# Folding hexacopter frame, 680 class

## Who needs it
Camera-drone builders and survey crews who fit their own motors and electronics. They carry the aircraft by car and walk to the site. We sell the bare frame through hobby and survey dealers, who also handle repairs.

## Flight
- Six rotors on a nominal 680 mm motor circle, with 13-inch propellers
- Payload 1.5 kg, take-off mass 3.5 kg
- Up to 12 N thrust per rotor, 6,000 rpm
- Frame mass 600 g

## Carrying and handling
- Folds into a case of 820 × 320 × 160 mm inside, motors on, propellers and battery off
- No tools; hand force up to 40 N at a motor or at the landing gear
- An arm set for flight resists 15 N sideways at its motor
- Opposite arms share a colour that lasts in sunlight

## Landing
- Survives level landings at 0.75 m/s on a hard floor
- Payload room under the belly: 110 mm wide, 180 mm deep

## Must fit
- Motors up to 40 mm across and 30 mm tall, M3 holes on 19 × 25 and 25 × 25 mm crosses
- A speed controller of 45 × 20 mm beside each motor
- Battery of 130 × 45 × 30 mm, 0.5 kg
- 25 mm straps for battery and payload

## Environment and repair
- Outdoor use, sun and damp
- Dealers replace a broken arm or leg with hand tools

## Business
- 3,000 frames a year
- Works cost up to US$80, retail near US$200
- We are a small drone-hardware firm. We and our regular suppliers cover machining, sheet metal, plastics and rubber, composites, printing, casting, surface finishing and assembly.

The designer's answer:

## What the loads come to

Twice the take-off weight over six rotors is 2 × 3.5 × 9.81 / 6 = 11.4 N, which agrees with the 12 N asked for.

Landing is harsher. At 0.75 m/s the aircraft brings ½ × 3.5 × 0.75² = 0.98 J, plus 0.17 J from its weight over an assumed 5 mm of give. The peak is 2 × 1.15 / 0.005 = 460 N, or 230 N per skid. I size for 300 N per skid.

## Getting 680 mm into the case

| Question | Option | At the brief's limits | Result |
|---|---|---|---|
| Arms | Rigid | Outer motor axes 601 mm apart; case 320 mm | Out |
| | Hinged downwards | Arm hangs 334 mm; case 160 mm | Out |
| | All six fold in plane | Fits, but the middle pair already lies along the case | Two hinges too many |
| | Four fold in plane, two fixed | 737 mm long; case 820 mm | Chosen |
| Legs | Fixed | About 200 mm below the belly; case 160 mm | Out |
| | Folding, snap catch only | 300 N × 83 mm = 25 N m, so 127 N by hand at the skid; limit 40 N | Out |
| | Folding, catch and lock pin | The pin bears the landing | Chosen |
| Arm tubes, 16 × 14 mm | Aluminium | 250 g for six | Out |
| | Carbon/epoxy | 144 g for six | Chosen |

The arms turn about vertical axes, so thrust does not try to fold them. Folded, they lie 1.8° off the fixed arms. Parallel, neighbouring motor axes would be 38 mm apart and 40 mm motors would collide; the splay makes it 47 mm.

I lay the frame out folded and resting on its battery tray, so the aircraft's up is -z.

## A hub of two plates

Two identical 2 mm plates stand 22 mm apart, which leaves 3 mm above and below a 16 mm tube for sockets and clips. Each fixed arm lies in two split clamps, 52 mm apart.

Each folding arm sits in a moulded socket that turns on a 4.5 mm post. The post also ties the plates together. A clip 49 mm out holds the arm for flight; another, at 61.5 mm, holds it stowed.

- **Clip under thrust:** 12 × 306 / 49 = 75 N.
- **Tube at the clip:** 12 × 257 / 166 mm³ = 19 MPa.
- **Tip rise:** about 0.9 mm from tube bending, at 70 GPa.
- **Sideways release:** I estimate 110 N at the clip, so 110 × 49 / 306 = 18 N at the motor.

With the clip alone, a knock above those 18 N could fold an arm, and in flight that could bring the aircraft down on someone. So a 5 mm detent pin, the same as in the legs, passes through both centre plates across the mouth of each flight clip. It stands 11 mm from the tube's axis, 0.5 mm clear of the tube.

- **Pin force:** with no help from the clip, 15 N at the motor puts 15 × 306 / 49 = 94 N on the pin.
- **Pin bending:** 94 × 24 / 4 / 12.3 mm³ = 46 MPa, between plates 24 mm apart at their middles.

To fold an arm, pull its pin, swing the arm and put the pin back in the same holes.

The battery tray stands on 35 mm standoffs. Its outer face is 37 mm above the motor plates, so 30 mm motors stay within the folded height.

## Legs that fold but do not collapse

The lowered leg stands at 65°, with its skid 83 mm outside the pivot. Landing therefore tries to fold it. A 5 mm detent pin passes through both cheeks and the leg tube, 42 mm from the pivot:

- **Pin force:** 25,000 / 42 = 595 N, or 15 MPa in double shear. Bending governs: 595 / 2 × 4.5 / 12.3 = 109 MPa, under the 276 MPa yield of 6061-T6.
- **Tube walls:** 595 / (2 × 5 × 1) = 60 MPa.
- **Cheeks:** 595 / (2 × 5 × 2) = 30 MPa.

A leg clip stops the leg where the holes line up and keeps it from rattling. To fold, pull the pin, swing the leg and put the pin back in the cheeks. Rubber rings in the pivot hold the leg wherever it is let go.

## Materials and processes at 3,000 a year

The cost aim favours small moulds for sockets, clips and tees: 18 per frame is 54,000 mouldings a year. It also favours one sheet thickness and one tube section for arms and legs. The motor clamps stay milled, because they carry the arm colours and wrought alloy anodises brightly.

| Pieces | Material | Process and what it asks |
|---|---|---|
| Centre plates, cover, tray, motor plates, cheeks | Carbon/epoxy sheet, 2 mm | Routed on phenolic-laminate feeds; 1.8 mm corners |
| Arm, leg and skid tubes | Roll-wrapped carbon/epoxy | Sawn; folding arm, leg and skid tubes drilled |
| Sockets, clips, tees | PA6-GF30 | Injection moulded; draft, brass inserts |
| Feet | EPDM | Moulded, pushed on |
| Tube clamps, leg blocks | 6061-T6 | Milled from bar, drilled, tapped where needed |

Bought parts are posts, standoffs, lock pins, O-rings, inserts, screws and lock nuts. Structural screws are M2.5 and thread-locked against rotor vibration.

## Room for the owner's wiring

Leads enter the 14 mm tube bores at the tips. At the hub they leave the fixed tubes' open ends, or pass between the ears of a folding arm's socket, and reach the central opening. Each motor plate has a slotted tail for its controller. Carbon conducts, so boards and joints need insulation.

## Assembly and repair

1. Build the arms and legs with their inserts, rings and screws.
2. Fasten the posts, fixed arms, clips and folding arms to the top plate.
3. Close the hub with the bottom plate, its cover already on, then add the leg blocks.
4. Fit the motor mounts and level them on a flat table.
5. Hang the legs. The lock pin aligns each pair of cheeks while their screws are tightened.
6. Fit the tray, and push the arm pins through the hub.

Nothing structural is glued. Removing a folding arm with its socket still means taking off the legs and the bottom plate, which 32 screws hold.

## Check against the brief

- **Motor circle and propellers:** met. It is 680 mm across the fixed arms and 693.5 mm across the others. The closest motors are 343 mm apart, leaving 13 mm between 330 mm propellers.
- **Payload, take-off mass and thrust:** to be tested. The arm tube sees 19 MPa of the 500 MPa I allow in these tubes; the moulded clip's hold under its 75 N, warm and over time, has to be worked out.
- **6,000 rpm:** to be tested. With 0.1 kg at its tip, an arm resonates near 59 Hz, or 3,500 rpm, by tube bending alone, so rotors pass through that speed. A folding arm's figure is lower and must be recalculated, as its clip's jaws can give 0.6 mm before they meet a plate.
- **Frame mass:** missed. I estimate 740 g with the tray, leaving 1.26 kg for power and electronics at full payload. Losing 140 g would take lighter plates, clamps and joints throughout, at a cost in stiffness, so I ask the buyer whether 740 g plus the lanyards and thicker skids below will do.
- **Case:** met at 737 × 289 × 144 mm, inside 820 × 320 × 160 mm.
- **No tools, 40 N:** no tools needed. Force to be tested; I estimate 22 N at a stowed motor and 30 N at a skid.
- **15 N sideways:** met by the arm pins, at 46 MPa in the pin against the same 276 MPa. The clip's estimated 18 N depends on friction and would fall below target without it.
- **Arm colours:** met by three anodised colours, one per opposite pair; fastness in sunlight to be tested.
- **Landing:** to be tested, as the 5 mm of give is assumed.
- **Payload room:** met, 128 mm between the leg brackets and 202 mm to the floor, or 199 mm under the tips of the arm pins; 110 and 180 mm are asked.
- **Motors and controllers:** met. Both hole crosses are present, and the controller tail is 50 mm long beyond the clamp.
- **Battery and straps:** met, with the pack standing on its 30 mm side. The tray is 147 × 64 mm, and its strap slots are 26 mm long, as are the cover's.
- **Outdoor use:** to be tested; damp changes the nylon clips' grip. The hub's bare aluminium clamps must be anodised, as they corrode against damp carbon.
- **Repair with hand tools:** met, though slow at the hub.
- **Volume:** 3,000 a year suits these processes; capacity to be tested.
- **Cost and price:** not costed. Moulded joints and shared stock serve them, but the works cost must be summed against US$80 before release.

**Weak points that stay open:**

- The motor mounts, and the fixed tubes in their hub clamps, resist rolling by friction alone. A slip would tilt a rotor in flight, so their grip has to be worked out, or screws have to key mounts and hub clamps to their tubes.
- The lock pins of legs and arms come right out and can be lost. Without one, a leg can fold on landing and tip the rotors into the ground, or a knock can fold an arm in flight, so each of the six needs a short lanyard.
- I expect the posts under the inner leg blocks to yield first in a hard landing. The load at which they do has to be calculated, and the posts thickened if it is below 300 N per skid.
- 300 N on a single foot would put 300 × 115.5 / 58 = 597 MPa in the skid, above the 500 MPa I allow. The landing target is for level landings only, yet the skid needs a 2 mm wall: 300 × 115.5 / 85.4 = 406 MPa, for about 19 g more per frame.

**Open points, not yet in the model that follows:**

- Lanyards: no release without them. Their anchorages and length have to be worked out, so that a cord can't jam an arm or leg or reach a propeller.
- Skid tubes: a 2 mm wall in place of 1 mm.
- Hub clamps: anodising in place of bare aluminium.
- Frame mass: release waits for the buyer's answer.

design.py (build123d, millimetres) builds the pieces and their assembly, and ends with product, the parts list, where each made piece names the folder of its shop programs. Its other words: bodies: what moves as one, the first standing still; joins: how the copies of a body hold; joints: a tree, each at 0 in the pose drawn; stops: copies that meet at the end of a range; followers: pushed along until they touch; order: each copy with the way it comes from, and how far; show: about six seconds of the product at work; limbs: a latch, tab or flap that bends as part of its piece; yearly: how many are made in a year; spec: the ratings, loads, sizes and flows of such a product; tools: tool points with their payload. Part 1 of 2:

FILE: design.py
"""Folding carbon hexacopter frame, 680 class. It lies folded on its battery tray, so the aircraft's own up is -z."""

import math

from build123d import *


# Plates and tubes are carbon fibre in epoxy, and are ordered as these two stocks; the sections are too light for any other laminate
CARBON_SHEET = "3K twill carbon/epoxy sheet, quasi-isotropic, 45 GPa"
CARBON_TUBE = "roll-wrapped 3K carbon/epoxy tube, ground to 0.05, 70 GPa lengthwise"
LAMINATE = "phenolic laminate"

# ---- Stock, fasteners and fits
PLATE = 2  # every flat piece
TUBE_D, TUBE_WALL = 16, 1
SKID_D = 10
THREAD, THREAD_PITCH = 2.5, 0.45  # M2.5 throughout
TAP_DRILL = THREAD - THREAD_PITCH
CLEAR_D, M3_CLEAR_D = 2.7, 3.2
HEAD_SEAT_D, COUNTERSINK_D = 6.4, 5.6
HEAD_D, HEAD_H = 4.5, 2.5  # ISO 4762
BUTTON_D, BUTTON_H = 4.7, 1.4  # ISO 7380
WASHER_D, WASHER_T = 6, 0.5  # ISO 7089
INSERT_D, INSERT_L = 3.5, 4  # the catalogue's hole for a brass heat-set insert M2.5 x 4
FLANGE_D, FLANGE_T, BOSS_D = 5.5, 0.5, 7.5  # the flanged insert, which a screw draws against its flange, and its boss
CORNER_R = 1.8  # routed corners
CLOSING_GAP = 0.5  # between the halves of every clamp
DRAFT = 1

# ---- Heights above the table
STANDOFF_L, STANDOFF_AF, STANDOFF_WAIST, STANDOFF_END = 35, 5.5, 4.5, 6
HUB_GAP = 22  # between the centre plates
TOP_Z = PLATE + STANDOFF_L
AXIS_Z = TOP_Z + PLATE + HUB_GAP / 2
BOTTOM_Z = AXIS_Z + HUB_GAP / 2
BELLY_Z = BOTTOM_Z + PLATE
POST_D, POST_THREAD = 4.5, 8  # round posts, screwed between the plates or cheeks: the six axles, and four under the leg blocks

# ---- Tube clamps
CLAMP_W, CLAMP_T, CLAMP_SCREWS = 27, 5.5, 21
SADDLE_RELIEF_W, SADDLE_RELIEF = 13, 0.8
CAP_R, CAP_EAR = 10, 5
INNER_CLAMP_X, OUTER_CLAMP_X = 40, 92
MOUNT_PITCH = 49
MOUNT_TIP = (MOUNT_PITCH + CLAMP_T) / 2

# ---- Arms
ARM_ANGLE = 60
FIXED_REACH = 340
FIXED_TUBE_L, ARM_TUBE_L = 335, 324  # a fixed tube stands 5 past its inner clamp
PIVOT_R = 41
FOLDED_SPLAY = 1.8
ARM_FOLD = ARM_ANGLE - FOLDED_SPLAY
FLIGHT_CLIP_AT, STOW_CLIP_AT = 49, 61.5  # from the pivot

# ---- Socket and pivot
SOCKET_L, SOCKET_W, SOCKET_FLOOR, SOCKET_BORE = 28, 22, 9, 16.1
SOCKET_SIDE, SOCKET_TOP = 9, 12.5  # widths of its flats
FLUTES, FLUTE_W, FLUTE_FROM = (7.1, 8.4, 9.7), 0.8, 15  # leave ribs along its four bevels
NOSE_R, NOSE_ANGLE, FORK_X, FORK_GAP, FORK_R = 7, 40, 6.5, 12, 0.8
EAR_GAP, PAD_PLAY = 0.6, 0.15
EAR_Z, PAD_Z = HUB_GAP / 2 - EAR_GAP, HUB_GAP / 2 - PAD_PLAY
PIVOT_PLAY, LEAD_IN = 0.2, 0.4  # on the post
RING_BORE, RING_CORD, RING_ROOM = 9, 2, 1.5  # two O-rings 9 x 2, squeezed by a quarter, give each pivot 0.18 N m or more of friction
RING_Z = HUB_GAP / 2 - RING_ROOM
SPIGOT_D = RING_BORE + 0.3  # the ring is stretched onto it, and stays there
SOCKET_PAD = [(7.4, 0), (7.4, 4), (9, 5.5), (16, 5.5), (19, 3), (19, 0)]  # bears on the plate
SLIT_W, SLIT_FROM = 2, 10
CROSS_X, CROSS_SEAT, CROSS_BOSS = 23, 10, 12
SHOULDER_D, SHOULDER_L, SHOULDER_HEAD_H = 3, 18, 2  # the cross screw is smooth where the motor's leads pass it
ARM_REACH = SOCKET_FLOOR + ARM_TUBE_L - MOUNT_TIP  # pivot to motor

# ---- Clip: it lets the tube go at about 110 N, which is 18 N at a motor and 30 N at a skid
CLIP_W, HEEL_W, CLIP_HEEL = 14, 7, 24.5
CLIP_SCREWS = (14, 21)  # behind the tube's axis
CLIP_MOUTH, CLIP_LEAD, CLIP_TIP, CLIP_TIP_T, LIP_R = 14.5, 14, 7, 1.2, 1
JAW_PLAY, JAW_BACKSET = 0.6, 1.6  # the jaws' backs are one circle, set back from the seat, so that they thicken towards their roots
JAW_R = HUB_GAP / 2 - JAW_PLAY
JAW_FLAT_FROM, JAW_RELIEF, JAW_RELIEF_TO = 80, 1.2, 138  # the relief frees the jaw to that angle from the mouth
RAIL_FRONT, RAIL_T, CLIP_NECK = 9.6, 4.5, 6
WEB_T, WEB_H, WEB_FROM = 2.5, 9, 12
CLIP_PINCH = 0.4  # the lips stand this far back on the tube, so that the jaws press it into the seat
CLIP_HOLE_DEPTH = INSERT_L + 1
CLIP_DRAFT = 0.6

# ---- Legs
LEG_X, LEG_RISE = 84, 18  # the pivot
LEG_L = 197  # pivot to skid
LEG_FOLD, LEG_CLIP_AT = 65, 54  # the clip stops the leg where its lock pin goes in, and keeps it from rattling
LEG_Z = BELLY_Z + LEG_RISE
BLOCK_H = LEG_RISE - SOCKET_W / 2  # the folded leg's socket stops on the outer block
BLOCK_FOOT, BLOCK_FOOT_H = OUTER_CLAMP_X - LEG_X, 4
BLOCK_STEP, BLOCK_NOSE, BLOCK_NOSE_END = 13, 16, 19
BLOCK_THREAD, BLOCK_DRILLED, BLOCK_CORNER_R = 5, 7, 1.9
CHEEK = [(12.5, -18), (19.5, -18), (23, -11), (23, -2), (20.5, 1), (22, 28), (26, 33), (26, 42), (22.5, 54.5), (16, 57), (1.5, 63.5), (-3, 61), (-3.5, 54),
         (1.5, 43), (-0.5, 36), (-3.5, 33.5), (-9, 15), (-8.5, 11), (-11.5, 1), (-20, -7), (-20, -18), (-12.5, -18), (-12.5, -10), (12.5, -10)]
CHEEK_WINDOW = [(1, 9), (9, 9), (13, 13), (13.5, 29), (10, 34), (5.5, 33), (-1, 13)]

# ---- Leg lock: a pull pin through both cheeks and the lowered leg bears the landing; with the leg folded, it is stowed in the cheeks
LOCK_AT = 42  # from the pivot
LOCK_D, LOCK_GRIP, LOCK_TIP, LOCK_POINT = 5, 27, 5, 1  # a bought quick-release detent pin
LOCK_L = LOCK_GRIP + LOCK_TIP
LOCK_KNOB = [(3.5, 0), (3.5, 1), (2, 1), (2, 5), (4.5, 6), (4.5, 7)]  # radius, height
BALL_D, BALL_PROUD, BALL_BEYOND = 2.5, 0.4, 1  # the pin's sprung ball stands out past the far cheek, and keeps it in
LOCK_CHEEK_D, LOCK_TUBE_D = 5.1, 5.8  # the ball passes the tube freely
LOCK_HOLE = (LOCK_AT - SOCKET_FLOOR, LOCK_TUBE_D)  # in the leg tube, parallel to the pivot

# ---- Arm lock: the same pin, through both centre plates, bars the mouth of the flight clip; with the arm folded, it is stowed in the same holes
ARM_LOCK_AT = 11  # from the tube's axis, which leaves 0.5 between pin and tube

# ---- Tee, skid and foot
TEE_STEM_D, TEE_STEM_L, TEE_FLOOR = 21, 30, 12
TEE_SLEEVE_D, TEE_SLEEVE_L, TEE_SADDLE_D = 13.6, 37, 14.6
TEE_SLOPE_FROM = 15
TEE_COLLAR_D, TEE_COLLAR_L = 22, 5
TEE_EAR_X, TEE_EAR_Y, TEE_EAR_D = 26.4, 11, 7
TEE_EAR_Z, TEE_SLIT_W, TEE_SLIT_L = 7.75, 2, 13  # the ears run into the collar at their full depth
TEE_SCREW_L = 16  # tightened to 0.15 N m
TEE_SKID_BORE, TEE_CORE_D, TEE_CORE_END = SKID_D + 0.1, 13, 7
TEE_KEY_X = 18  # a screw's tip keys the leg there, and another the skid
TEE_KEYS = [(-TEE_KEY_X, TUBE_D / 2 + INSERT_L), (0, SKID_D / 2 + INSERT_L)]  # place along the leg, height of the boss
LEG_TUBE_L = LEG_L - SOCKET_FLOOR - TEE_FLOOR
CROSS_HOLE, KEY_HOLE = (CROSS_X - SOCKET_FLOOR, M3_CLEAR_D), (LEG_L - SOCKET_FLOOR - TEE_KEY_X, CLEAR_D)  # place along the tube, diameter
SKID_L = 285
SKID_HOLE = (SKID_L / 2, CLEAR_D)
FOOT_END, FOOT_BORE = 2, 9.4
FOOT = [(5.8, 0), (7.7, 2), (7.7, 3.5), (6.4, 3.5), (6.4, 7.5), (9.2, 7.5), (9.2, 13.5), (6.4, 13.5), (6.4, 17.5), (7.7, 17.5), (7.7, 19), (6.2, 20.5)]  # radius, length

# ---- Centre plates (outlines are a quarter or a half, and mirrored)
HUB_OUTLINE = [(96.5, 0), (96.5, 26), (94.5, 30), (92, 32), (73.2, 64.6), (72.5, 68.5), (44, 85), (44, 103), (23, 103), (19.5, 96.5), (0, 96.5)]
HUB_WINDOW = [(0, 48.5), (6, 48.5), (8, 50.5), (14.6, 50.5), (24.5, 68), (18.7, 78.5), (11.5, 78.5), (9, 76.5), (0, 76.5)]
HUB_OPENING = [(34.5, 0), (34.5, 10), (29.8, 18), (19, 18), (15, 25), (0, 25)]
SPOKE_SLOT_X, SPOKE_SLOT = 58, [(11, 0), (11, 2.5), (6.5, 2.5), (4, 4.5), (0, 4.5)]  # on the axis of each fixed arm
DECK_X, DECK_Y = 23, 22  # screws of the cover plate and the standoffs
GIMBAL_HOLES = [(15, 91)]  # M3
ACCESSORY_HOLES = [(23, 91), (36, 92), (20, 51), (72.7, 58.7), (79.5, 46.9)]

# ---- Cover plate
COVER_OUTLINE = [(32, 0), (32, 9), (27, 17.5), (27, 26), (19, 26), (16.5, 31), (9, 31), (6.5, 29.5), (0, 29.5)]
COVER_SLOT_Y, COVER_SLOT = 20, (26, 6, 4.4)  # length, ends, waist
COVER_WINDOW = (30, 14)

# ---- Battery tray
TRAY_OUTLINE = [(27, 0), (27, 10), (32, 15), (32, 34), (29, 37), (29, 53), (32, 56), (32, 67), (25.5, 73.5), (12, 73.5), (8, 69.5), (0, 69.5)]
TRAY_WINDOW = [(0, 55), (16, 55), (18, 59), (18, 65.5), (9, 65.5), (6.5, 63), (0, 63)]
TRAY_HOLE_Y, TRAY_HOLE_D = 66.2, 2
TRAY_SLOT_Y, TRAY_SLOT = (45, 29), (34, 6, 4)
STRAP_SLOT_X, STRAP_SLOT = 18, (26, 6, 4)  # for a 25 mm battery strap

# ---- Motor plate
MOTOR_OUTLINE = [(26.5, 0), (26.5, 6), (28.5, 8), (28.5, 12.5), (25, 15.7), (12.5, 15.7), (9, 20), (-9, 20), (-12.5, 15.7), (-26, 15.7), (-31.5, 12), (-36, 12), (-38.5, 11),
                 (-45, 11), (-47.5, 12), (-59, 12), (-61.5, 11), (-68, 11), (-70.5, 12), (-74, 12), (-77, 8.5), (-77, 0)]
# The motor is screwed on before the clamps, with ISO 7380 heads: with a washer they leave 0.8 to the tube
MOTOR_CIRCLE, MOTOR_PAIR = 25, 19  # outrunner base, M3 on the 19 x 25 and 25 x 25 crosses
SHAFT_WINDOW_AF = 11
CROSS_SLOT_X, CROSS_SLOT = 17.5, (17, 6, 4)
TIE_SLOT_X, TIE_SLOT_Y, TIE_SLOT = (-42, -65), 6.5, (17, 5, 3.6)

QUADRANTS = [(1, 1), (-1, 1), (-1, -1), (1, -1)]
ON_BASE = (Align.CENTER, Align.CENTER, Align.MIN)
UNDER_TOP = (Align.CENTER, Align.CENTER, Align.MAX)


def sin(angle):
    return math.sin(math.radians(angle))


def cos(angle):
    return math.cos(math.radians(angle))


def tan(angle):
    return math.tan(math.radians(angle))


def fourfold(points):
    return [(sx * x, sy * y) for x, y in points for sx, sy in QUADRANTS]


def about_y(half):
    return [(x, y) for x, y in half if x] + [(-x, y) for x, y in reversed(half) if x]


def about_x(half):
    return [(x, y) for x, y in half if y] + [(x, -y) for x, y in reversed(half) if y]


def about_both(quarter):
    return about_x(about_y(quarter))


def routed(points):
    """A polygon with routed corners."""
    with BuildSketch() as shape:
        with BuildLine():
            Polyline(*points, close=True)
        make_face()
        fillet(shape.vertices(), CORNER_R)
    return shape.sketch


def dog_bone(length, ends, waist):
    """A strap slot along x with round, wider ends."""
    with BuildSketch() as slot:
        with GridLocations(length - ends, 0, 2, 1):
            Circle(ends / 2)
        Rectangle(length - ends, waist)
        fillet([v for v in slot.vertices() if abs(abs(v.Y) - waist / 2) < 1e-6], CORNER_R)
    return slot.sketch


# ---- Where things sit on the hub, in plan
def arm_place(sx, sy, angle=FOLDED_SPLAY):
    """Origin on the pivot, x along the arm, which stands at this angle to the fixed arm."""
    return Pos(sx * PIVOT_R * cos(ARM_ANGLE), sy * PIVOT_R * sin(ARM_ANGLE)) * Rot(0, 0, 90 - 90 * sx + sx * sy * angle)


STOW_CLIPS = [arm_place(sx, sy) * Pos(STOW_CLIP_AT, 0) * Rot(0, 0, 90 - 90 * sx * sy) for sx, sy in QUADRANTS]
FLIGHT_CLIPS = [arm_place(sx, sy, ARM_ANGLE) * Pos(FLIGHT_CLIP_AT, 0) * Rot(0, 0, 90 + 90 * sx * sy) for sx, sy in QUADRANTS]
LEG_CLIP = Rot(0, 0, LEG_FOLD) * Pos(LEG_CLIP_AT, 0) * Rot(0, 0, 180)  # in the plane of the cheeks
LEG_LOCK = (LOCK_AT * cos(LEG_FOLD), LOCK_AT * sin(LEG_FOLD))
ARM_LOCKS = [clip * Pos(0, ARM_LOCK_AT) for clip in FLIGHT_CLIPS]


def clip_holes(clips):
    return [tuple((clip * Pos(0, -back)).position)[:2] for clip in clips for back in CLIP_SCREWS]


PIVOT_HOLES = fourfold([(PIVOT_R * cos(ARM_ANGLE), PIVOT_R * sin(ARM_ANGLE))])
DECK_HOLES = fourfold([(DECK_X, DECK_Y)])
INNER_CLAMP_HOLES = fourfold([(INNER_CLAMP_X, CLAMP_SCREWS / 2)])
OUTER_CLAMP_HOLES = fourfold([(OUTER_CLAMP_X, CLAMP_SCREWS / 2)])
BLOCK_HOLES = fourfold([(LEG_X - BLOCK_FOOT, CLAMP_SCREWS / 2)])
MOUNT_HOLES = fourfold([(MOUNT_PITCH / 2, CLAMP_SCREWS / 2)])
EAR_HOLES = [(side * BLOCK_NOSE, BLOCK_H / 2 - LEG_RISE) for side in (1, -1)]
TEE_HOLES = [(-TEE_EAR_X, TEE_EAR_Y), (-TEE_EAR_X, -TEE_EAR_Y)]


# ---- Flat pieces: an outline, windows with their places, and holes by diameter
def centre_plate_layout():
    windows = {"window": (routed(about_y(HUB_WINDOW)), [Rot(0, 0, k * ARM_ANGLE) for k in range(6)]),
               "central opening": (routed(about_both(HUB_OPENING)), [Pos()]),
               "spoke slot": (routed(about_both(SPOKE_SLOT)), [Pos(side * SPOKE_SLOT_X, 0) for side in (1, -1)])}
    screws = clip_holes(STOW_CLIPS + FLIGHT_CLIPS) + PIVOT_HOLES + DECK_HOLES + INNER_CLAMP_HOLES + OUTER_CLAMP_HOLES + BLOCK_HOLES
    pins = [tuple(lock.position)[:2] for lock in ARM_LOCKS]
    return routed(about_both(HUB_OUTLINE)), windows, {CLEAR_D: screws + fourfold(ACCESSORY_HOLES), M3_CLEAR_D: fourfold(GIMBAL_HOLES), LOCK_CHEEK_D: pins}


def cover_plate_layout():
    windows = {"strap slot": (dog_bone(*COVER_SLOT), [Pos(0, side * COVER_SLOT_Y) for side in (1, -1)]),
               "lead window": (SlotOverall(*COVER_WINDOW), [Pos()])}
    return routed(about_both(COVER_OUTLINE)), windows, {CLEAR_D: DECK_HOLES}


def battery_tray_layout():
    windows = {"end window": (routed(about_y(TRAY_WINDOW)), [Rot(0, 0, 0), Rot(0, 0, 180)]),
               "cross slot": (dog_bone(*TRAY_SLOT), [Pos(0, side * y) for y in TRAY_SLOT_Y for side in (1, -1)]),
               "strap slot": (dog_bone(*STRAP_SLOT), [Pos(side * STRAP_SLOT_X, 0) * Rot(0, 0, 90) for side in (1, -1)])}
    return routed(about_both(TRAY_OUTLINE)), windows, {CLEAR_D: DECK_HOLES, TRAY_HOLE_D: [(0, TRAY_HOLE_Y), (0, -TRAY_HOLE_Y)]}


def motor_plate_layout():
    hexagon = [(SHAFT_WINDOW_AF / 2 / cos(30) * sin(60 * k), SHAFT_WINDOW_AF / 2 / cos(30) * cos(60 * k)) for k in range(6)]
    windows = {"shaft window": (routed(hexagon), [Pos()]),
               "cross slot": (dog_bone(*CROSS_SLOT), [Pos(side * CROSS_SLOT_X, 0) * Rot(0, 0, 90) for side in (1, -1)]),
               "tie slot": (dog_bone(*TIE_SLOT), [Pos(x, side * TIE_SLOT_Y) for x in TIE_SLOT_X for side in (1, -1)])}
    motor = [(MOTOR_CIRCLE / 2 * cos(a), MOTOR_CIRCLE / 2 * sin(a)) for a in (45, 90, 135, 225, 270, 315)] + [(MOTOR_PAIR / 2, 0), (-MOTOR_PAIR / 2, 0)]
    return routed(about_x(MOTOR_OUTLINE)), windows, {CLEAR_D: MOUNT_HOLES, M3_CLEAR_D: motor}


def leg_cheek_layout():
    return routed(CHEEK), {"window": (routed(CHEEK_WINDOW), [Pos()])}, {CLEAR_D: EAR_HOLES + clip_holes([LEG_CLIP]) + [(0, 0)], LOCK_CHEEK_D: [LEG_LOCK]}


def flat_piece(outline, windows, holes):
    with BuildPart() as plate:
        with BuildSketch():
            add(outline)
            for shape, places in windows.values():
                with Locations(*places):
                    add(shape, mode=Mode.SUBTRACT)
        extrude(amount=PLATE, dir=(0, 0, 1))
        for d, centres in holes.items():
            with Locations(*centres):
                Hole(d / 2)
    return plate.part


def make_centre_plate():
    return flat_piece(*centre_plate_layout())


def make_cover_plate():
    return flat_piece(*cover_plate_layout())


def make_motor_plate():
    return flat_piece(*motor_plate_layout())


def make_leg_cheek():
    return flat_piece(*leg_cheek_layout())


def make_battery_tray():
    blank = flat_piece(*battery_tray_layout())
    with BuildPart() as tray:
        add(blank)
        # The screws lie flush, so that nothing presses into the pack
        with Locations(*[(x, y, PLATE) for x, y in DECK_HOLES]):
            CounterSinkHole(CLEAR_D / 2, COUNTERSINK_D / 2, counter_sink_angle=90)
    return tray.part


# ---- Tubes, along x from their inner ends
def tube(d, length, *cross_holes):
    with BuildPart() as piece:
        with BuildSketch(Plane.YZ):
            Circle(d / 2)
            Circle(d / 2 - TUBE_WALL, mode=Mode.SUBTRACT)
        extrude(amount=length)
        for place, hole_d in cross_holes:
            with Locations(Plane.XZ * Pos(place, 0)):
                Hole(hole_d / 2)
    return piece.part


def make_fixed_arm_tube():
    return tube(TUBE_D, FIXED_TUBE_L)


def make_folding_arm_tube():
    return tube(TUBE_D, ARM_TUBE_L, CROSS_HOLE)


def make_leg_tube():
    blank, (place, hole_d) = tube(TUBE_D, LEG_TUBE_L, CROSS_HOLE, KEY_HOLE), LOCK_HOLE
    with BuildPart() as leg:
        add(blank)
        with Locations((place, 0)):
            Hole(hole_d / 2)
    return leg.part


def make_skid_tube():
    return tube(SKID_D, SKID_L, SKID_HOLE)


# ---- Clamps: the tube's axis is z, the screws run along y
def clamp_saddle_outline():
    with BuildSketch() as outline:
        with Locations((0, CLOSING_GAP / 2)):
            Rectangle(CLAMP_W, (HUB_GAP - CLOSING_GAP) / 2, align=(Align.CENTER, Align.MIN))
        Circle(TUBE_D / 2, mode=Mode.SUBTRACT)
        # The back is relieved, so that it bears at its screws
        with BuildLine():
            relief = SagittaArc((-SADDLE_RELIEF_W / 2, HUB_GAP / 2), (SADDLE_RELIEF_W / 2, HUB_GAP / 2), -SADDLE_RELIEF)
            Line(relief @ 1, relief @ 0)
        make_face(mode=Mode.SUBTRACT)
    return outline.sketch


def clamp_cap_outline(corner=CORNER_R):
    with BuildSketch() as outline:
        Circle(CAP_R)
        Rectangle(CLAMP_W, CLOSING_GAP + 2 * CAP_EAR)
        split(bisect_by=Plane.XZ.offset(-CLOSING_GAP / 2), keep=Keep.BOTTOM)
        fillet([v for v in outline.vertices() if abs(math.hypot(v.X, v.Y) - CAP_R) < 1e-6 and v.Y < CAP_R - 1], corner)
        Circle(TUBE_D / 2, mode=Mode.SUBTRACT)
    return outline.sketch


def clamp_half(outline, hole_d):
    with BuildPart() as half:
        extrude(outline, amount=CLAMP_T / 2, both=True)
        with Locations(Plane.XZ):
            with GridLocations(CLAMP_SCREWS, 0, 2, 1):
                Hole(hole_d / 2)
    return half.part


def make_clamp_saddle():
    return clamp_half(clamp_saddle_outline(), CLEAR_D)


def make_clamp_cap():
    return clamp_half(clamp_cap_outline(), THREAD)


def make_tapped_saddle():
    """Tapped through: one pair of screws draws the hub's clamp shut on its tube, another then holds the bottom plate to it"""
    return clamp_half(clamp_saddle_outline(), THREAD)


# ---- Leg block: its foot is screwed through the bottom plate to a clamp or two posts, its nose carries the cheeks
def leg_block_outline():
    with BuildSketch() as outline:
        with Locations((BLOCK_FOOT, 0)):
            Rectangle(CLAMP_T, CLAMP_W)
            Rectangle(BLOCK_NOSE_END - BLOCK_FOOT, HUB_GAP, align=(Align.MIN, Align.CENTER))
        fillet([v for v in outline.vertices().group_by(Axis.X)[1] if abs(v.Y) < CLAMP_W / 2 - 1], BLOCK_CORNER_R)
    return outline.sketch


def make_leg_block():
    outline = leg_block_outline()
    with BuildPart() as block:
        extrude(outline, amount=BLOCK_H, dir=(0, 0, 1))
        # The foot is lower, so that its screws' heads lie under the socket
        with Locations((0, 0, BLOCK_FOOT_H)):
            Box(2 * BLOCK_STEP, 2 * CLAMP_W, BLOCK_H, align=ON_BASE, mode=Mode.SUBTRACT)
        with Locations((BLOCK_FOOT, CLAMP_SCREWS / 2), (BLOCK_FOOT, -CLAMP_SCREWS / 2)):
            Hole(CLEAR_D / 2)
        for side in (1, -1):
            with Locations(Plane((BLOCK_NOSE, side * HUB_GAP / 2, BLOCK_H / 2), z_dir=(0, side, 0))):
                Hole(THREAD / 2, BLOCK_THREAD)
                Hole(TAP_DRILL / 2, BLOCK_DRILLED)
    return block.part


# ---- Socket: origin on the pivot, x along the tube
def make_socket():
    flank = SOCKET_W / 2 - SOCKET_SIDE / 2 * tan(DRAFT)
    tangent = (-NOSE_R * sin(NOSE_ANGLE), NOSE_R * cos(NOSE_ANGLE))
    shoulder = (tangent[0] + (SOCKET_W - tangent[1]) / tan(NOSE_ANGLE), SOCKET_W)
    fork, journal = FORK_GAP / 2, (POST_D + PIVOT_PLAY) / 2
    bevel = (EAR_Z - SOCKET_SIDE / 2) / (flank - SOCKET_TOP / 2)
    with BuildPart() as socket:
        with BuildSketch(Plane.YZ.offset(-2 * NOSE_R)):
            quarter = [(flank, SOCKET_SIDE / 2), (SOCKET_TOP / 2, EAR_Z)]
            upper = quarter + [(-y, z) for y, z in reversed(quarter)]
            Polygon((SOCKET_W / 2, 0), *upper, (-SOCKET_W / 2, 0), *[(-y, -z) for y, z in upper], align=None)
        extrude(amount=SOCKET_L + 2 * NOSE_R)
        # Tapered nose
        with BuildSketch():
            with BuildLine():
                flanks = Polyline((tangent[0], -tangent[1]), (shoulder[0], -shoulder[1]), (SOCKET_L + 1, -SOCKET_W), (SOCKET_L + 1, SOCKET_W), shoulder, tangent)
                ThreePointArc(flanks @ 1, (-NOSE_R, 0), flanks @ 0)
            make_face()
        extrude(amount=HUB_GAP, both=True, mode=Mode.INTERSECT)
        # Flutes along the bevels
        with BuildSketch(Plane.YZ.offset(FLUTE_FROM)):
            with Locations(*fourfold([(y + FLUTE_W, SOCKET_SIDE / 2 + (flank - y) * bevel) for y in FLUTES])):
                Rectangle(2 * FLUTE_W, 2 * FLUTE_W * bevel - 0.2)
        extrude(amount=SOCKET_L, mode=Mode.SUBTRACT)
        # Pads that bear on the plates
        with BuildSketch():
            Polygon(*reversed(about_x(SOCKET_PAD)), align=None)
        extrude(amount=PAD_Z, both=True)
        # Seat of the friction ring, round a spigot on each ear
        with BuildSketch(Plane.XY.offset(RING_Z), Plane.XY.reverse().offset(RING_Z)):
            Rectangle(2 * SOCKET_PAD[0][0], SOCKET_W)
        extrude(amount=HUB_GAP, mode=Mode.SUBTRACT)
        Cylinder(SPIGOT_D / 2, 2 * PAD_Z)
        chamfer([e for e in socket.edges().filter_by(GeomType.CIRCLE) if abs(abs(e.arc_center.Z) - PAD_Z) < 1e-6], LEAD_IN / 2)
        # Boss for the cross screw's insert
        with Locations(Plane.XZ * Pos(CROSS_X, 0)):
            Cylinder(BOSS_D / 2, CROSS_BOSS, align=ON_BASE)
        # Fork: the motor's leads leave the tube between the two ears, to either side of the post
        root = fork - (FORK_X + NOSE_R + 1) * tan(DRAFT)
        with BuildSketch(Plane.XZ) as gap:
            Polygon((-NOSE_R - 1, -fork), (FORK_X, -root), (FORK_X, root), (-NOSE_R - 1, fork), align=None)
            fillet(gap.vertices().group_by(Axis.X)[-1], FORK_R)
        extrude(amount=SOCKET_W, both=True, mode=Mode.SUBTRACT)
        # Tube seat with its lead-in, and the lead way through its floor
        with BuildSketch():
            Polygon((FORK_X - 1, 0), (SOCKET_L, 0), (SOCKET_L, SOCKET_BORE / 2 + 0.5), (SOCKET_L - 0.5, SOCKET_BORE / 2), (SOCKET_FLOOR, SOCKET_BORE / 2),
                    (SOCKET_FLOOR, root - 0.3), (FORK_X - 1, root - 0.2), align=None)
        revolve(axis=Axis.X, mode=Mode.SUBTRACT)
        # Slit, which the cross screw draws shut
        with BuildSketch():
            with Locations((SOCKET_L, 0)):
                SlotOverall(2 * (SOCKET_L - SLIT_FROM), SLIT_W)
        extrude(amount=HUB_GAP, both=True, mode=Mode.SUBTRACT)
        # Both ears run on the post
        with Locations(Plane.XY.offset(PAD_Z), Plane.XY.reverse().offset(PAD_Z)):
            CounterSinkHole(journal, journal + LEAD_IN, PAD_Z, counter_sink_angle=90)
        with Locations(Plane.XZ * Pos(CROSS_X, 0)):
            Cylinder(INSERT_D / 2, SOCKET_W, align=ON_BASE, mode=Mode.SUBTRACT)
            Hole(M3_CLEAR_D / 2)
        with Locations(Plane.XZ * Pos(CROSS_X, 0, -CROSS_SEAT)):
            Cylinder(HEAD_SEAT_D / 2, SOCKET_W, align=UNDER_TOP, mode=Mode.SUBTRACT)
    return socket.part


# ---- Clip: the tube's axis is x, the mouth opens to +y
def clip_profile():
    seat, high, rail = TUBE_D / 2, HUB_GAP / 2, HUB_GAP / 2 - RAIL_T
    relief, notch = JAW_R + JAW_RELIEF, -seat - CLIP_NECK - rail
    lip = Vector(math.sqrt(seat**2 - (CLIP_MOUTH / 2) ** 2) - CLIP_PINCH, CLIP_MOUTH / 2)
    tip = Vector(CLIP_TIP, lip.Y + (CLIP_TIP - lip.X) * tan(CLIP_LEAD))
    centre, flat, root = Vector(-JAW_BACKSET, 0), Vector(cos(JAW_FLAT_FROM), sin(JAW_FLAT_FROM)), Vector(cos(JAW_RELIEF_TO), sin(JAW_RELIEF_TO))
    front = Vector(-RAIL_FRONT, math.sqrt(relief**2 - (RAIL_FRONT - JAW_BACKSET) ** 2))
    with BuildSketch() as profile:
        with BuildLine():
            # Jaw, with its lip and lead-in
            TangentArc((0, seat), lip, tangent=(1, 0))
            Polyline(lip, tip, tip + (0, CLIP_TIP_T), centre + flat * JAW_R)
            RadiusArc(centre + flat * JAW_R, centre + root * JAW_R, -JAW_R)
            SagittaArc(centre + root * JAW_R, centre + root * relief, JAW_RELIEF / 2)
            RadiusArc(centre + root * relief, front, relief)
            # Heel: a rail against each plate, which holds two inserts
            Polyline(front, (front.X, high + 0.3), (-CLIP_HEEL, high + 0.3), (-CLIP_HEEL, rail), (notch, rail))
            mirror(about=Plane.XZ)
            ThreePointArc((0, seat), (-seat, 0), (0, -seat))
            ThreePointArc((notch, rail), (notch + rail, 0), (notch, -rail))
        make_face()
        fillet([v for v in profile.vertices() if abs(v.X - lip.X) < 1e-6], LIP_R)
        fillet([v for v in profile.vertices() if abs(v.X - tip.X) < 1e-6], 0.5)
    return profile.sketch


def make_clip():
    high, profile = HUB_GAP / 2, Plane.YZ * clip_profile()
    with BuildPart() as clip:
        extrude(profile, amount=CLIP_W / 2, both=True, taper=CLIP_DRAFT)
        Box(2 * CLIP_W, 3 * CLIP_HEEL, HUB_GAP, mode=Mode.INTERSECT)
        # The heel is narrower than the jaws, and thinned to a web between its rails
        for face in (Plane.YZ, Plane.YZ.reverse()):
            with BuildSketch(face.offset(HEEL_W / 2)):
                with Locations((1 - RAIL_FRONT, 0)):
                    Rectangle(CLIP_HEEL, 2 * HUB_GAP, align=(Align.MAX, Align.CENTER))
                with Locations((-JAW_BACKSET, 0)):
                    Circle(JAW_R + JAW_RELIEF / 2, mode=Mode.SUBTRACT)
            extrude(amount=CLIP_W / 2, taper=-DRAFT, mode=Mode.SUBTRACT)
            with BuildSketch(face.offset(CLIP_W / 2)):
                with Locations((-WEB_FROM, 0)):
                    RectangleRounded(CLIP_HEEL, WEB_H, 1, align=(Align.MAX, Align.CENTER))
            extrude(amount=(WEB_T - CLIP_W) / 2, taper=DRAFT, mode=Mode.SUBTRACT)
        for face in (Plane.XY.offset(high), Plane.XY.rotated((0, 180, 0)).offset(high)):
            with Locations(face):
                with Locations(*[(0, -behind) for behind in CLIP_SCREWS]):
                    Hole(INSERT_D / 2, CLIP_HOLE_DEPTH)
    return clip.part


# ---- Tee: a closed sleeve for the skid and a slit collar for the leg; origin on the skid's axis, the leg comes from -x
def make_tee():
    leg, skid = SOCKET_BORE / 2, TEE_SKID_BORE / 2
    with BuildPart() as tee:
        with BuildSketch():
            Polygon((0, 0), (0, TEE_STEM_D / 2), (TEE_COLLAR_L - TEE_STEM_L, TEE_STEM_D / 2), (TEE_COLLAR_L - TEE_STEM_L - 0.5, TEE_COLLAR_D / 2),
                    (0.3 - TEE_STEM_L, TEE_COLLAR_D / 2), (-TEE_STEM_L, TUBE_D / 2), (-TEE_STEM_L, 0), align=None)
        revolve(axis=Axis.X)
        # The stem slopes down to the sleeve
        with BuildSketch(Plane.XZ):
            Polygon((-TEE_SLOPE_FROM, TEE_STEM_D / 2 + 0.1), (1, TEE_SADDLE_D / 2 - 0.5), (1, TEE_STEM_D), (-TEE_SLOPE_FROM, TEE_STEM_D), align=None)
            mirror(about=Plane.XZ)
        extrude(amount=TEE_STEM_D, both=True, mode=Mode.SUBTRACT)
        with BuildSketch():
            side = [(SKID_D / 2 - 1, TEE_SLEEVE_L / 2), (TEE_SLEEVE_D / 2, TEE_SLEEVE_L / 2 - 0.4), (TEE_SLEEVE_D / 2, TEE_STEM_D / 2 + 1), (TEE_SADDLE_D / 2, TEE_STEM_D / 2 + 0.3)]
            Polygon((0, TEE_SLEEVE_L / 2), *about_x(side), (0, -TEE_SLEEVE_L / 2), align=None)
        revolve(axis=Axis.Y)
        with BuildSketch():
            with Locations((-TEE_EAR_X, 0)):
                SlotCenterToCenter(2 * TEE_EAR_Y, TEE_EAR_D, rotation=90)
        extrude(amount=TEE_EAR_Z, both=True, taper=DRAFT)
        # Bosses of the two keys, on the side that faces the arm
        for x, height in TEE_KEYS:
            with BuildSketch(Plane.XY.offset(-height)):
                with Locations((x, 0)):
                    Circle(BOSS_D / 2)
            extrude(amount=height, taper=-DRAFT)
            with Locations((x, 0)):
                Cylinder(INSERT_D / 2, height, align=UNDER_TOP, mode=Mode.SUBTRACT)
        # Seat of the leg, cored out below its floor, and seat of the skid
        with BuildSketch():
            Polygon((-TEE_STEM_L, 0), (-TEE_CORE_END, 0), (-TEE_CORE_END, TEE_CORE_D / 2 - 1), (-TEE_FLOOR, TEE_CORE_D / 2), (-TEE_FLOOR, leg),
                    (LEAD_IN - TEE_STEM_L, leg), (-TEE_STEM_L, leg + LEAD_IN), align=None)
        revolve(axis=Axis.X, mode=Mode.SUBTRACT)
        with BuildSketch():
            Polygon(*about_x([(0, TEE_SLEEVE_L / 2), (skid + LEAD_IN, TEE_SLEEVE_L / 2), (skid, TEE_SLEEVE_L / 2 - LEAD_IN)]), align=None)
        revolve(axis=Axis.Y, mode=Mode.SUBTRACT)
        # Slit through both ears, which their screws draw shut
        with BuildSketch(Plane.XZ):
            with Locations((-TEE_STEM_L, 0)):
                SlotOverall(2 * TEE_SLIT_L, TEE_SLIT_W)
        extrude(amount=TEE_SLEEVE_L, both=True, mode=Mode.SUBTRACT)
        with Locations(*TEE_HOLES):
            Cylinder(INSERT_D / 2, TEE_EAR_Z, align=ON_BASE, mode=Mode.SUBTRACT)
            Hole(CLEAR_D / 2)
    return tee.part


def make_foot():
    length = FOOT[-1][1]
    with BuildPart() as foot:
        with BuildSketch(Plane.XZ) as section:
            Polygon((0, 0), *FOOT, (FOOT_BORE / 2 + 0.5, length), (FOOT_BORE / 2, length - 0.5), (FOOT_BORE / 2, FOOT_END), (0, FOOT_END), align=None)
            fillet([v for v in section.vertices() if v.X > FOOT[-1][0] + 0.1], 0.5)
        revolve(axis=Axis.Z)
    return foot.part


# ---- Bought parts
def make_cap_screw(length):
    with BuildPart() as screw:
        Cylinder(HEAD_D / 2, HEAD_H, align=ON_BASE)
        chamfer(screw.edges().sort_by(Axis.Z)[-1], 0.2)
        Cylinder(THREAD / 2, length, align=UNDER_TOP)
        chamfer(screw.edges().sort_by(Axis.Z)[0], 0.3)
        with BuildSketch(Plane.XY.offset(HEAD_H)):
            RegularPolygon(1, 6, major_radius=False)
        extrude(amount=-1.3, mode=Mode.SUBTRACT)
    return screw.part


def make_washered_screw(length):
    """Origin under its captive washer."""
    plain = make_cap_screw(length)
    with BuildPart() as screw:
        with Locations((0, 0, WASHER_T)):
            add(plain)
        Cylinder(WASHER_D / 2, WASHER_T, align=ON_BASE)
    return screw.part


def make_button_screw(length):
    with BuildPart() as screw:
        with BuildSketch(Plane.XZ):
            with BuildLine():
                shank = Polyline((0.95, BUTTON_H), (0, BUTTON_H), (0, -length), (THREAD / 2 - 0.3, -length), (THREAD / 2, 0.3 - length), (THREAD / 2, 0), (BUTTON_D / 2, 0), (BUTTON_D / 2, 0.2))
                RadiusArc(shank @ 1, shank @ 0, -BUTTON_D / 2)
            make_face()
        revolve(axis=Axis.Z)
        with BuildSketch(Plane.XY.offset(BUTTON_H)):
            RegularPolygon(0.75, 6, major_radius=False)
        extrude(amount=-1, mode=Mode.SUBTRACT)
    return screw.part


def make_shoulder_screw():
    with BuildPart() as screw:
        Cylinder(WASHER_D / 2, SHOULDER_HEAD_H, align=ON_BASE)
        chamfer(screw.edges().sort_by(Axis.Z)[-1], 0.2)
        Cylinder(SHOULDER_D / 2, SHOULDER_L, align=UNDER_TOP)
        Cylinder(THREAD / 2, SHOULDER_L + INSERT_L, align=UNDER_TOP)
        chamfer(screw.edges().sort_by(Axis.Z)[0], 0.3)
        with BuildSketch(Plane.XY.offset(SHOULDER_HEAD_H)):
            RegularPolygon(1, 6, major_radius=False)
        extrude(amount=-1.3, mode=Mode.SUBTRACT)
    return screw.part


def make_countersunk_screw(length):
    head = (COUNTERSINK_D - THREAD) / 2
    with BuildPart() as screw:
        Cone(THREAD / 2, COUNTERSINK_D / 2, head, align=UNDER_TOP)
        Cylinder(THREAD / 2, length, align=UNDER_TOP)
        with BuildSketch():
            RegularPolygon(0.75, 6, major_radius=False)
        extrude(amount=-1.1, mode=Mode.SUBTRACT)
    return screw.part


def make_lock_nut():
    with BuildPart() as nut:
        with BuildSketch():
            RegularPolygon(2.5, 6, major_radius=False)
        extrude(amount=2)
        with Locations((0, 0, 2)):
            Cone(2.35, 2, 0.75, align=ON_BASE)
        Hole(THREAD / 2)
    return nut.part


def make_insert():
    # At the size of its hole; its knurl stands proud of that, and melts into the plastic
    with BuildPart() as insert:
        Cylinder(INSERT_D / 2, INSERT_L, align=UNDER_TOP)
        Hole(THREAD / 2)
    return insert.part


def make_flanged_insert():
    """Origin under the flange."""
    with BuildPart() as insert:
        Cylinder(FLANGE_D / 2, FLANGE_T, align=ON_BASE)
        Cylinder(INSERT_D / 2, INSERT_L - FLANGE_T, align=UNDER_TOP)
        Hole(THREAD / 2)
    return insert.part


def make_o_ring():
    with BuildPart() as ring:
        Torus((RING_BORE + RING_CORD) / 2, RING_CORD / 2)
    return ring.part


def make_post():
    with BuildPart() as post:
        Cylinder(POST_D / 2, HUB_GAP)
        chamfer(post.edges().filter_by(GeomType.CIRCLE), 0.1)
        with Locations(Plane.XY.offset(HUB_GAP / 2), Plane.XY.reverse().offset(HUB_GAP / 2)):
            Hole(THREAD / 2, POST_THREAD)
    return post.part


def make_lock_pin():
    """Origin under its knob."""
    with BuildPart() as pin:
        with BuildSketch(Plane.XZ):
            Polygon((0, -LOCK_L), (LOCK_D / 2 - LOCK_POINT, -LOCK_L), (LOCK_D / 2, 2 * LOCK_POINT - LOCK_L), (LOCK_D / 2, 0), *LOCK_KNOB, (0, LOCK_KNOB[-1][1]), align=None)
        revolve(axis=Axis.Z)
        with Locations(Plane.YZ * Pos(0, -LOCK_GRIP - BALL_BEYOND, LOCK_D / 2)):
            Hole(BALL_D / 2, BALL_D + BALL_PROUD)
    return pin.part


def make_lock_ball():
    with BuildPart() as ball:
        Sphere(BALL_D / 2)
    return ball.part


def make_standoff():
    with BuildPart() as standoff:
        Cylinder(STANDOFF_WAIST / 2, STANDOFF_L, align=ON_BASE)
        for end in (Plane.XY, Plane.XY.offset(STANDOFF_L).reverse()):
            with BuildSketch(end):
                RegularPolygon(STANDOFF_AF / 2, 6, major_radius=False)
            extrude(amount=STANDOFF_END)
            with Locations(end):
                Cylinder(THREAD / 2, STANDOFF_END, align=ON_BASE, mode=Mode.SUBTRACT)
    return standoff.part


# ---- Places in the product
FLIP = Rot(180, 0, 0)
FACES = (Rot(0, 0, 0), FLIP)  # the two sides of anything that lies between two plates
SIDES = [Rot(0, 0, 0), Rot(0, 0, 180)]
MID = Pos(0, 0, AXIS_Z)
ARMS = [MID * arm_place(sx, sy) for sx, sy in QUADRANTS]
LEGS = [side * Pos(LEG_X, 0, LEG_Z) * Rot(90, 0, 0) for side in SIDES]  # x along the leg, y up, z along the pivot
HINGES = ARMS + LEGS
CLIPS = [MID * place for place in STOW_CLIPS + FLIGHT_CLIPS] + [leg * LEG_CLIP for leg in LEGS]
MOUNTS = [arm * Pos(ARM_REACH, 0) for arm in ARMS] + [MID * side * Pos(FIXED_REACH, 0) for side in SIDES]
ORANGE, PURPLE, BLUE = (0, 2), (1, 3), (4, 5)
CLAMP_UP, CLAMP_DOWN = Rot(90, 90, 0), Rot(-90, 90, 0)
HUB_CLAMPS = [MID * side * Pos(x, 0) for side in SIDES for x in (INNER_CLAMP_X, OUTER_CLAMP_X)]
BLOCKS = [side * Pos(LEG_X, 0, BELLY_Z) * end for side in SIDES for end in SIDES]
TEES = [side * Pos(LEG_X + LEG_L, 0, LEG_Z) for side in SIDES]
OUTSIDE = HUB_GAP / 2 + PLATE
LOCKS = [leg * Pos(*LEG_LOCK, OUTSIDE) for leg in LEGS] + [MID * lock * FLIP * Pos(0, 0, OUTSIDE) for lock in ARM_LOCKS]
LOCK_BALLS = [lock * Pos((LOCK_D - BALL_D) / 2 + BALL_PROUD, 0, -LOCK_GRIP - BALL_BEYOND) for lock in LOCKS]


def mount_clamps(mounts):
    return [MOUNTS[k] * Pos(side * MOUNT_PITCH / 2, 0) for k in mounts for side in (-1, 1)]

if __name__ == "__main__":
    centre_plate, cover_plate, battery_tray, motor_plate, leg_cheek = make_centre_plate(), make_cover_plate(), make_battery_tray(), make_motor_plate(), make_leg_cheek()
    fixed_arm_tube, folding_arm_tube, leg_tube, skid_tube = make_fixed_arm_tube(), make_folding_arm_tube(), make_leg_tube(), make_skid_tube()
    saddle, tapped_saddle, cap, leg_block = make_clamp_saddle(), make_tapped_saddle(), make_clamp_cap(), make_leg_block()
    socket, clip, tee, foot = make_socket(), make_clip(), make_tee(), make_foot()
    screw, button = {length: make_cap_screw(length) for length in (6, 10, 18)}, {length: make_button_screw(length) for length in (6, 8)}
    tray_screw, tee_screw, cross_screw, nut = make_countersunk_screw(6), make_washered_screw(TEE_SCREW_L), make_shoulder_screw(), make_lock_nut()
    insert, flanged_insert, ring, post, standoff = make_insert(), make_flanged_insert(), make_o_ring(), make_post(), make_standoff()
    lock_pin, lock_ball = make_lock_pin(), make_lock_ball()
    assembly = Compound(children=[
        *[Pos(0, 0, z) * centre_plate for z in (TOP_Z, BOTTOM_Z)],  # Centre plate
        Pos(0, 0, BELLY_Z) * cover_plate,  # Cover plate-1
        Pos(0, 0, PLATE) * FLIP * battery_tray,  # Battery tray-1
        *[Pos(x, y, PLATE) * standoff for x, y in DECK_HOLES],  # Standoff
        *[MID * side * Pos(FIXED_REACH + MOUNT_TIP - FIXED_TUBE_L, 0) * fixed_arm_tube for side in SIDES],  # Fixed arm tube
        *[place * CLAMP_DOWN * saddle for place in HUB_CLAMPS],  # Hub clamp saddle
        *[place * CLAMP_UP * tapped_saddle for place in HUB_CLAMPS],  # Hub clamp tapped saddle
        *[arm * Pos(SOCKET_FLOOR, 0) * folding_arm_tube for arm in ARMS],  # Folding arm tube
        *[hinge * socket for hinge in HINGES],  # Socket
        *[place * clip for place in CLIPS],  # Clip
        *[mount * Pos(0, 0, -OUTSIDE) * motor_plate for mount in MOUNTS],  # Motor plate
        *[place * CLAMP_DOWN * saddle for place in mount_clamps(ORANGE)],  # Orange clamp saddle
        *[place * CLAMP_DOWN * saddle for place in mount_clamps(PURPLE)],  # Purple clamp saddle
        *[place * CLAMP_DOWN * saddle for place in mount_clamps(BLUE)],  # Blue clamp saddle
        *[place * CLAMP_UP * cap for place in mount_clamps(ORANGE)],  # Orange clamp cap
        *[place * CLAMP_UP * cap for place in mount_clamps(PURPLE)],  # Purple clamp cap
        *[place * CLAMP_UP * cap for place in mount_clamps(BLUE)],  # Blue clamp cap
        *[place * leg_block for place in BLOCKS],  # Leg block
        *[leg * Pos(0, 0, z) * leg_cheek for leg in LEGS for z in (HUB_GAP / 2, -OUTSIDE)],  # Leg cheek
        *[leg * Pos(SOCKET_FLOOR, 0) * leg_tube for leg in LEGS],  # Leg tube
        *[place * tee for place in TEES],  # Tee
        *[place * Pos(0, -SKID_L / 2) * Rot(0, 0, 90) * Rot(90, 0, 0) * skid_tube for place in TEES],  # Skid tube
        *[place * Rot(way, 0, 0) * Pos(0, 0, -SKID_L / 2 - FOOT_END) * foot for place in TEES for way in (90, -90)],  # Foot
        *[hinge * post for hinge in HINGES],  # Pivot post
        *[Pos(x, y, AXIS_Z) * post for x, y in BLOCK_HOLES],  # Hub post
        *[hinge * face * Pos(0, 0, RING_Z + RING_ROOM / 2) * ring for hinge in HINGES for face in FACES],  # Friction ring
        *[hinge * face * Pos(0, 0, OUTSIDE) * button[6] for hinge in HINGES for face in FACES],  # Pivot screw
        *[hinge * Pos(CROSS_X, -CROSS_BOSS) * Rot(90, 0, 0) * flanged_insert for hinge in HINGES],  # Cross insert
        *[hinge * Pos(CROSS_X, CROSS_SEAT) * Rot(-90, 0, 0) * cross_screw for hinge in HINGES],  # Cross screw
        *[place * Pos(0, -back) * face * Pos(0, 0, HUB_GAP / 2) * insert for place in CLIPS for face in FACES for back in CLIP_SCREWS],  # Clip insert
        *[place * Pos(0, -back) * face * Pos(0, 0, OUTSIDE) * button[6] for place in CLIPS for face in FACES for back in CLIP_SCREWS],  # Clip screw
        *[place * Pos(x, y, TEE_EAR_Z) * flanged_insert for place in TEES for x, y in TEE_HOLES],  # Tee insert
        *[place * Pos(x, y, -TEE_EAR_Z) * FLIP * tee_screw for place in TEES for x, y in TEE_HOLES],  # Tee screw
        *[place * Pos(x, 0, -height) * FLIP * flanged_insert for place in TEES for x, height in TEE_KEYS],  # Key insert
        *[place * Pos(x, 0, -height - FLANGE_T) * FLIP * button[6] for place in TEES for x, height in TEE_KEYS],  # Key screw
        *[mount * Pos(x, y, -OUTSIDE) * FLIP * screw[18] for mount in MOUNTS for x, y in MOUNT_HOLES],  # Mount screw
        *[Pos(x, y, TOP_Z) * FLIP * screw[18] for x, y in INNER_CLAMP_HOLES + OUTER_CLAMP_HOLES],  # Hub clamp screw
        *[Pos(x, y, BELLY_Z) * button[6] for x, y in INNER_CLAMP_HOLES],  # Bottom plate screw
        *[Pos(x, y, TOP_Z) * FLIP * button[6] for x, y in BLOCK_HOLES],  # Hub post screw
        *[place * Pos(BLOCK_FOOT, side * CLAMP_SCREWS / 2, BLOCK_FOOT_H) * screw[10] for place in BLOCKS for side in (1, -1)],  # Block screw
        *[leg * Pos(x, y) * face * Pos(0, 0, OUTSIDE) * screw[6] for leg in LEGS for face in FACES for x, y in EAR_HOLES],  # Cheek screw
        *[place * lock_pin for place in LOCKS],  # Lock pin
        *[place * lock_ball for place in LOCK_BALLS],  # Lock pin ball
        *[Pos(x, y, BELLY_Z + PLATE) * button[8] for x, y in DECK_HOLES],  # Cover screw
        *[Pos(x, y, BOTTOM_Z) * FLIP * nut for x, y in DECK_HOLES],  # Cover nut
        *[Pos(x, y, TOP_Z + PLATE) * button[6] for x, y in DECK_HOLES],  # Standoff screw
        *[Pos(x, y, 0) * FLIP * tray_screw for x, y in DECK_HOLES],  # Tray screw
    ])


# ---- The product
def copies(name, *numbers):
    return [f"{name}-{n}" for n in numbers]


def run(name, index, count):
    """The index-th run of so many copies."""
    return copies(name, *range(index * count + 1, (index + 1) * count + 1))


def point(place, *at):
    return [round(v, 3) for v in (place * Pos(*at)).position]


def way(place, *along):
    return [round(v, 5) for v in (place * Pos(*along)).position - place.position]


def put(names, direction, travel=15):
    return {"put": names, "from": direction, "travel": travel}


def thread(start, end, male=False):
    return {"male": male, "d": THREAD, "pitch": THREAD_PITCH, "from": start, "to": end}


def made(folder, material, finish):
    return {"folder": folder, "material": material, "finish": finish}


def locked_screw(standard, length):
    return {"bought": f"{standard} M2.5x{length} with thread lock", "finish": "blackened steel"}


UP, DOWN = [0, 0, 1], [0, 0, -1]
CARBON, MOULDED, BLACK, ALLOY = "#26272b plastic", "#1c1c1e plastic", "#1c1c1e anodised aluminium", "aluminium 6061-T6"
COLOURS = {"Orange": (ORANGE, "#f07814 anodised aluminium"), "Purple": (PURPLE, "#b02cb8 anodised aluminium"), "Blue": (BLUE, "#12a8e0 anodised aluminium")}
HINGE_NAMES = ["arm 1", "arm 2", "arm 3", "arm 4", "leg 1", "leg 2"]
HINGE_TUBES = copies("Folding arm tube", 1, 2, 3, 4) + copies("Leg tube", 1, 2)
CLIP_HINGE = [0, 1, 2, 3, 0, 1, 2, 3, 4, 5]  # whose tube each clip catches
LOCK_NAMES = HINGE_NAMES[4:] + HINGE_NAMES[:4]  # the legs' pins come first
LOCK_PLATES = [run("Leg cheek", k, 2) for k in (0, 1)] + 4 * [run("Centre plate", 0, 2)]  # the plate under the knob, then the one at the ball
PAYLOAD_KG, THRUST = 1.5, 12  # newtons of one rotor, for twice a take-off mass of 3.5 kg
TRAVEL = [ARM_FOLD] * 4 + [LEG_FOLD] * 2
SWING = [sx * sy for sx, sy in QUADRANTS] + [1, 1]


def fold(k, **words):
    return {"name": f"{HINGE_NAMES[k]} fold", "type": "hinge", "on": "hub", "moves": HINGE_NAMES[k], "at": point(HINGES[k], 0, 0, 0), "axis": way(HINGES[k], 0, 0, SWING[k]),
            "range": [0, TRAVEL[k]], **words}


def arms(angle):
    return {f"arm {k} fold": angle for k in (1, 2, 3, 4)}


def legs(angle):
    return {f"leg {k} fold": angle for k in (1, 2)}


def locks(pull):
    return {f"{name} lock": pull for name in LOCK_NAMES}


def lock_joints(k):
    pin, ball = f"lock pin {k + 1}", f"lock ball {k + 1}"
    return [{"name": f"{LOCK_NAMES[k]} lock", "type": "slide", "on": "hub", "moves": pin, "at": point(LOCKS[k], 0, 0, 0), "axis": way(LOCKS[k], 0, 0, 1),
             "range": [0, LOCK_L], "comes_out": True, "holds_by": [f"Lock pin ball-{k + 1}", LOCK_PLATES[k][1]]},
            {"name": f"{LOCK_NAMES[k]} detent", "type": "slide", "on": pin, "moves": ball, "at": point(LOCK_BALLS[k], 0, 0, 0), "axis": way(LOCK_BALLS[k], -1, 0, 0),
             "range": [0, BALL_PROUD]}]


def mount_parts(k, part):
    return next(run(f"{colour} clamp {part}", mounts.index(k), 2) for colour, (mounts, _) in COLOURS.items() if k in mounts)


def mount_copies(k):
    return [f"Motor plate-{k + 1}", *mount_parts(k, "saddle"), *mount_parts(k, "cap"), *run("Mount screw", k, 4)]


def hinge_copies(k):
    return [f"Socket-{k + 1}", HINGE_TUBES[k], f"Cross insert-{k + 1}", f"Cross screw-{k + 1}", *run("Friction ring", k, 2)]


def skid_copies(k):
    return [f"Tee-{k + 1}", f"Skid tube-{k + 1}", *[name for part in ("Foot", "Tee insert", "Tee screw", "Key insert", "Key screw") for name in run(part, k, 2)]]


def on_faces(name, k, count, place, travel=15):
    """Two steps: so many copies from each face of a clip or socket."""
    return [put(run(name, 2 * k + n, count), way(place, 0, 0, side), travel) for n, side in enumerate((1, -1))]


def clip_group(k):
    return {"group": f"clip {k + 1}", "steps": [{"put": [f"Clip-{k + 1}"]}, *on_faces("Clip insert", k, 2, CLIPS[k])]}


def socket_steps(k):
    hinge = HINGES[k]
    return [{"put": [f"Socket-{k + 1}"]}, put([f"Cross insert-{k + 1}"], way(hinge, 0, -1, 0)), *on_faces("Friction ring", k, 1, hinge),
            put([HINGE_TUBES[k]], way(hinge, 1, 0, 0), 30), put([f"Cross screw-{k + 1}"], way(hinge, 0, 1, 0), 30)]


def arm_group(k):
    return {"group": f"arm {k + 1}", "steps": [*socket_steps(k), put([f"@clip {k + 1}"], way(ARMS[k], 1, 0, 0), ARM_TUBE_L)]}


def cheek_over_pin(k, n):
    """The lock pin keeps the holes of both cheeks in line while they are screwed fast; each presses its ball in as it passes."""
    return {**put([f"Leg cheek-{2 * k + n}"], way(LOCKS[k], 0, 0, -1), LOCK_L + 5), "aside": {f"Lock pin ball-{k + 1}": way(LOCKS[k], -BALL_PROUD, 0, 0)}}


def leg_groups(k):
    near, far, along = way(LEGS[k], 0, 0, 1), way(LEGS[k], 0, 0, -1), way(LEGS[k], 1, 0, 0)
    feet = run("Foot", k, 2)
    return [{"group": f"tee {k + 1}", "steps": [{"put": [f"Tee-{k + 1}"]}, put(run("Tee insert", k, 2), UP), put(run("Key insert", k, 2), DOWN)]},
            {"group": f"leg {k + 1}", "steps": [
                *socket_steps(k + 4), put([f"@tee {k + 1}"], along, 25), put([f"Skid tube-{k + 1}"], near, SKID_L), put(run("Key screw", k, 2), DOWN), put(run("Tee screw", k, 2), DOWN),
                put(feet[:1], far, 25), put(feet[1:], near, 25)]},
            {"group": f"leg bracket {k + 1}", "steps": [
                {"put": [f"Lock pin-{k + 1}", f"Lock pin ball-{k + 1}"]}, cheek_over_pin(k, 1), put([f"Pivot post-{k + 5}"], far), put([f"Pivot screw-{2 * k + 9}"], near),
                put([f"@clip {k + 9}"], far), put(run("Clip screw", 2 * k + 16, 2), near)]}]


def hang_leg(k):
    """The leg slides onto its post, and the second cheek then squeezes the rings square on."""
    near, far = way(LEGS[k], 0, 0, 1), way(LEGS[k], 0, 0, -1)
    return [put([f"@leg bracket {k + 1}"], UP, 30), put(run("Cheek screw", 2 * k, 2), near), put([f"@leg {k + 1}"], far, 30), cheek_over_pin(k, 2),
            put([f"Pivot screw-{2 * k + 10}", *run("Cheek screw", 2 * k + 1, 2), *run("Clip screw", 2 * k + 17, 2)], far)]


def face_of(name, indices, n, count):
    return [copy for k in indices for copy in run(name, 2 * k + n, count)]


ARM_IDS, HUB_CLIP_IDS, MOUNT_IDS = range(4), range(8), range(6)
ORDER = [
    *[clip_group(k) for k in range(10)], *[arm_group(k) for k in ARM_IDS], *leg_groups(0), *leg_groups(1),
    {"group": "bottom plate", "steps": [
        {"put": ["Centre plate-2"]}, put(["Cover plate-1"], UP), put(run("Cover screw", 0, 4), UP), put(run("Cover nut", 0, 4), DOWN)]},
    {"put": ["Centre plate-1"]}, put(run("Standoff", 0, 4), DOWN), put(run("Standoff screw", 0, 4), UP),
    # Everything between the plates is fast on the top plate, and the clamps are shut, before the bottom plate goes on
    put(run("Pivot post", 0, 4) + run("Hub post", 0, 4), UP), put(face_of("Pivot screw", ARM_IDS, 1, 1) + run("Hub post screw", 0, 4), DOWN),
    put(run("Hub clamp saddle", 0, 4), UP, 30), put(run("Fixed arm tube", 0, 2), UP, 30), put(run("Hub clamp tapped saddle", 0, 4), UP), put(run("Hub clamp screw", 0, 8), DOWN, 25),
    *[put([f"@clip {k}"], UP) for k in (5, 6, 7, 8)], *[put([f"@arm {k + 1}"], UP, 30) for k in ARM_IDS], put(face_of("Clip screw", HUB_CLIP_IDS, 1, 2), DOWN),
    put(["@bottom plate"], UP, 30), put(face_of("Pivot screw", ARM_IDS, 0, 1) + face_of("Clip screw", HUB_CLIP_IDS, 0, 2) + run("Bottom plate screw", 0, 4), UP),
    put(run("Leg block", 0, 4), UP), put(run("Block screw", 0, 8), UP),
    put([name for k in MOUNT_IDS for name in mount_parts(k, "cap")], UP), put([name for k in MOUNT_IDS for name in mount_parts(k, "saddle")], DOWN),
    put(run("Motor plate", 0, 6), DOWN), put(run("Mount screw", 0, 24), DOWN, 25),
    *hang_leg(0), *hang_leg(1), put(["Battery tray-1"], DOWN), put(run("Tray screw", 0, 4), DOWN),
    # An arm pin is bought with its ball in; here the ball follows, as it would have to dip at both plates
    put(copies("Lock pin", 3, 4, 5, 6), DOWN, LOCK_L + 5), *[put([f"Lock pin ball-{k + 1}"], way(LOCK_BALLS[k], 1, 0, 0)) for k in range(2, 6)]]

# Each jaw of a clip bends about its root, at the end of its relief, as the tube passes the lips
JAW_FROM, JAW_ROOT, JAW_SPREAD = (-9.2, 5), (-8.3, 5.8), 3.7
JAWS = [(f"clip {k + 1} jaw {n + 1}", k, side) for k in range(10) for n, side in enumerate((1, -1))]

product = {
    "name": "Folding carbon hexacopter frame, 680 class",
    "yearly": 3000,
    "pieces": {
        "Centre plate": made("centre_plate", LAMINATE, CARBON),
        "Cover plate": made("cover_plate", LAMINATE, CARBON),
        "Battery tray": made("battery_tray", LAMINATE, CARBON),
        "Motor plate": made("motor_plate", LAMINATE, CARBON),
        "Leg cheek": made("leg_cheek", LAMINATE, CARBON),
        "Fixed arm tube": made("fixed_arm_tube", LAMINATE, CARBON),
        "Folding arm tube": made("folding_arm_tube", LAMINATE, CARBON),
        "Leg tube": made("leg_tube", LAMINATE, CARBON),
        "Skid tube": made("skid_tube", LAMINATE, CARBON),
        "Socket": made("socket", "PA6-GF30", MOULDED),
        "Clip": made("clip", "PA6-GF30", MOULDED),
        "Tee": made("tee", "PA6-GF30", MOULDED),
        "Foot": made("foot", "rubber EPDM", "black rubber"),
        "Hub clamp saddle": made("clamp_saddle", ALLOY, "aluminium"),
        "Hub clamp tapped saddle": made("tapped_saddle", ALLOY, "aluminium"),
        **{f"{colour} clamp saddle": made("clamp_saddle", ALLOY, finish) for colour, (_, finish) in COLOURS.items()},
        **{f"{colour} clamp cap": made("clamp_cap", ALLOY, finish) for colour, (_, finish) in COLOURS.items()},
        "Leg block": made("leg_block", ALLOY, BLACK),
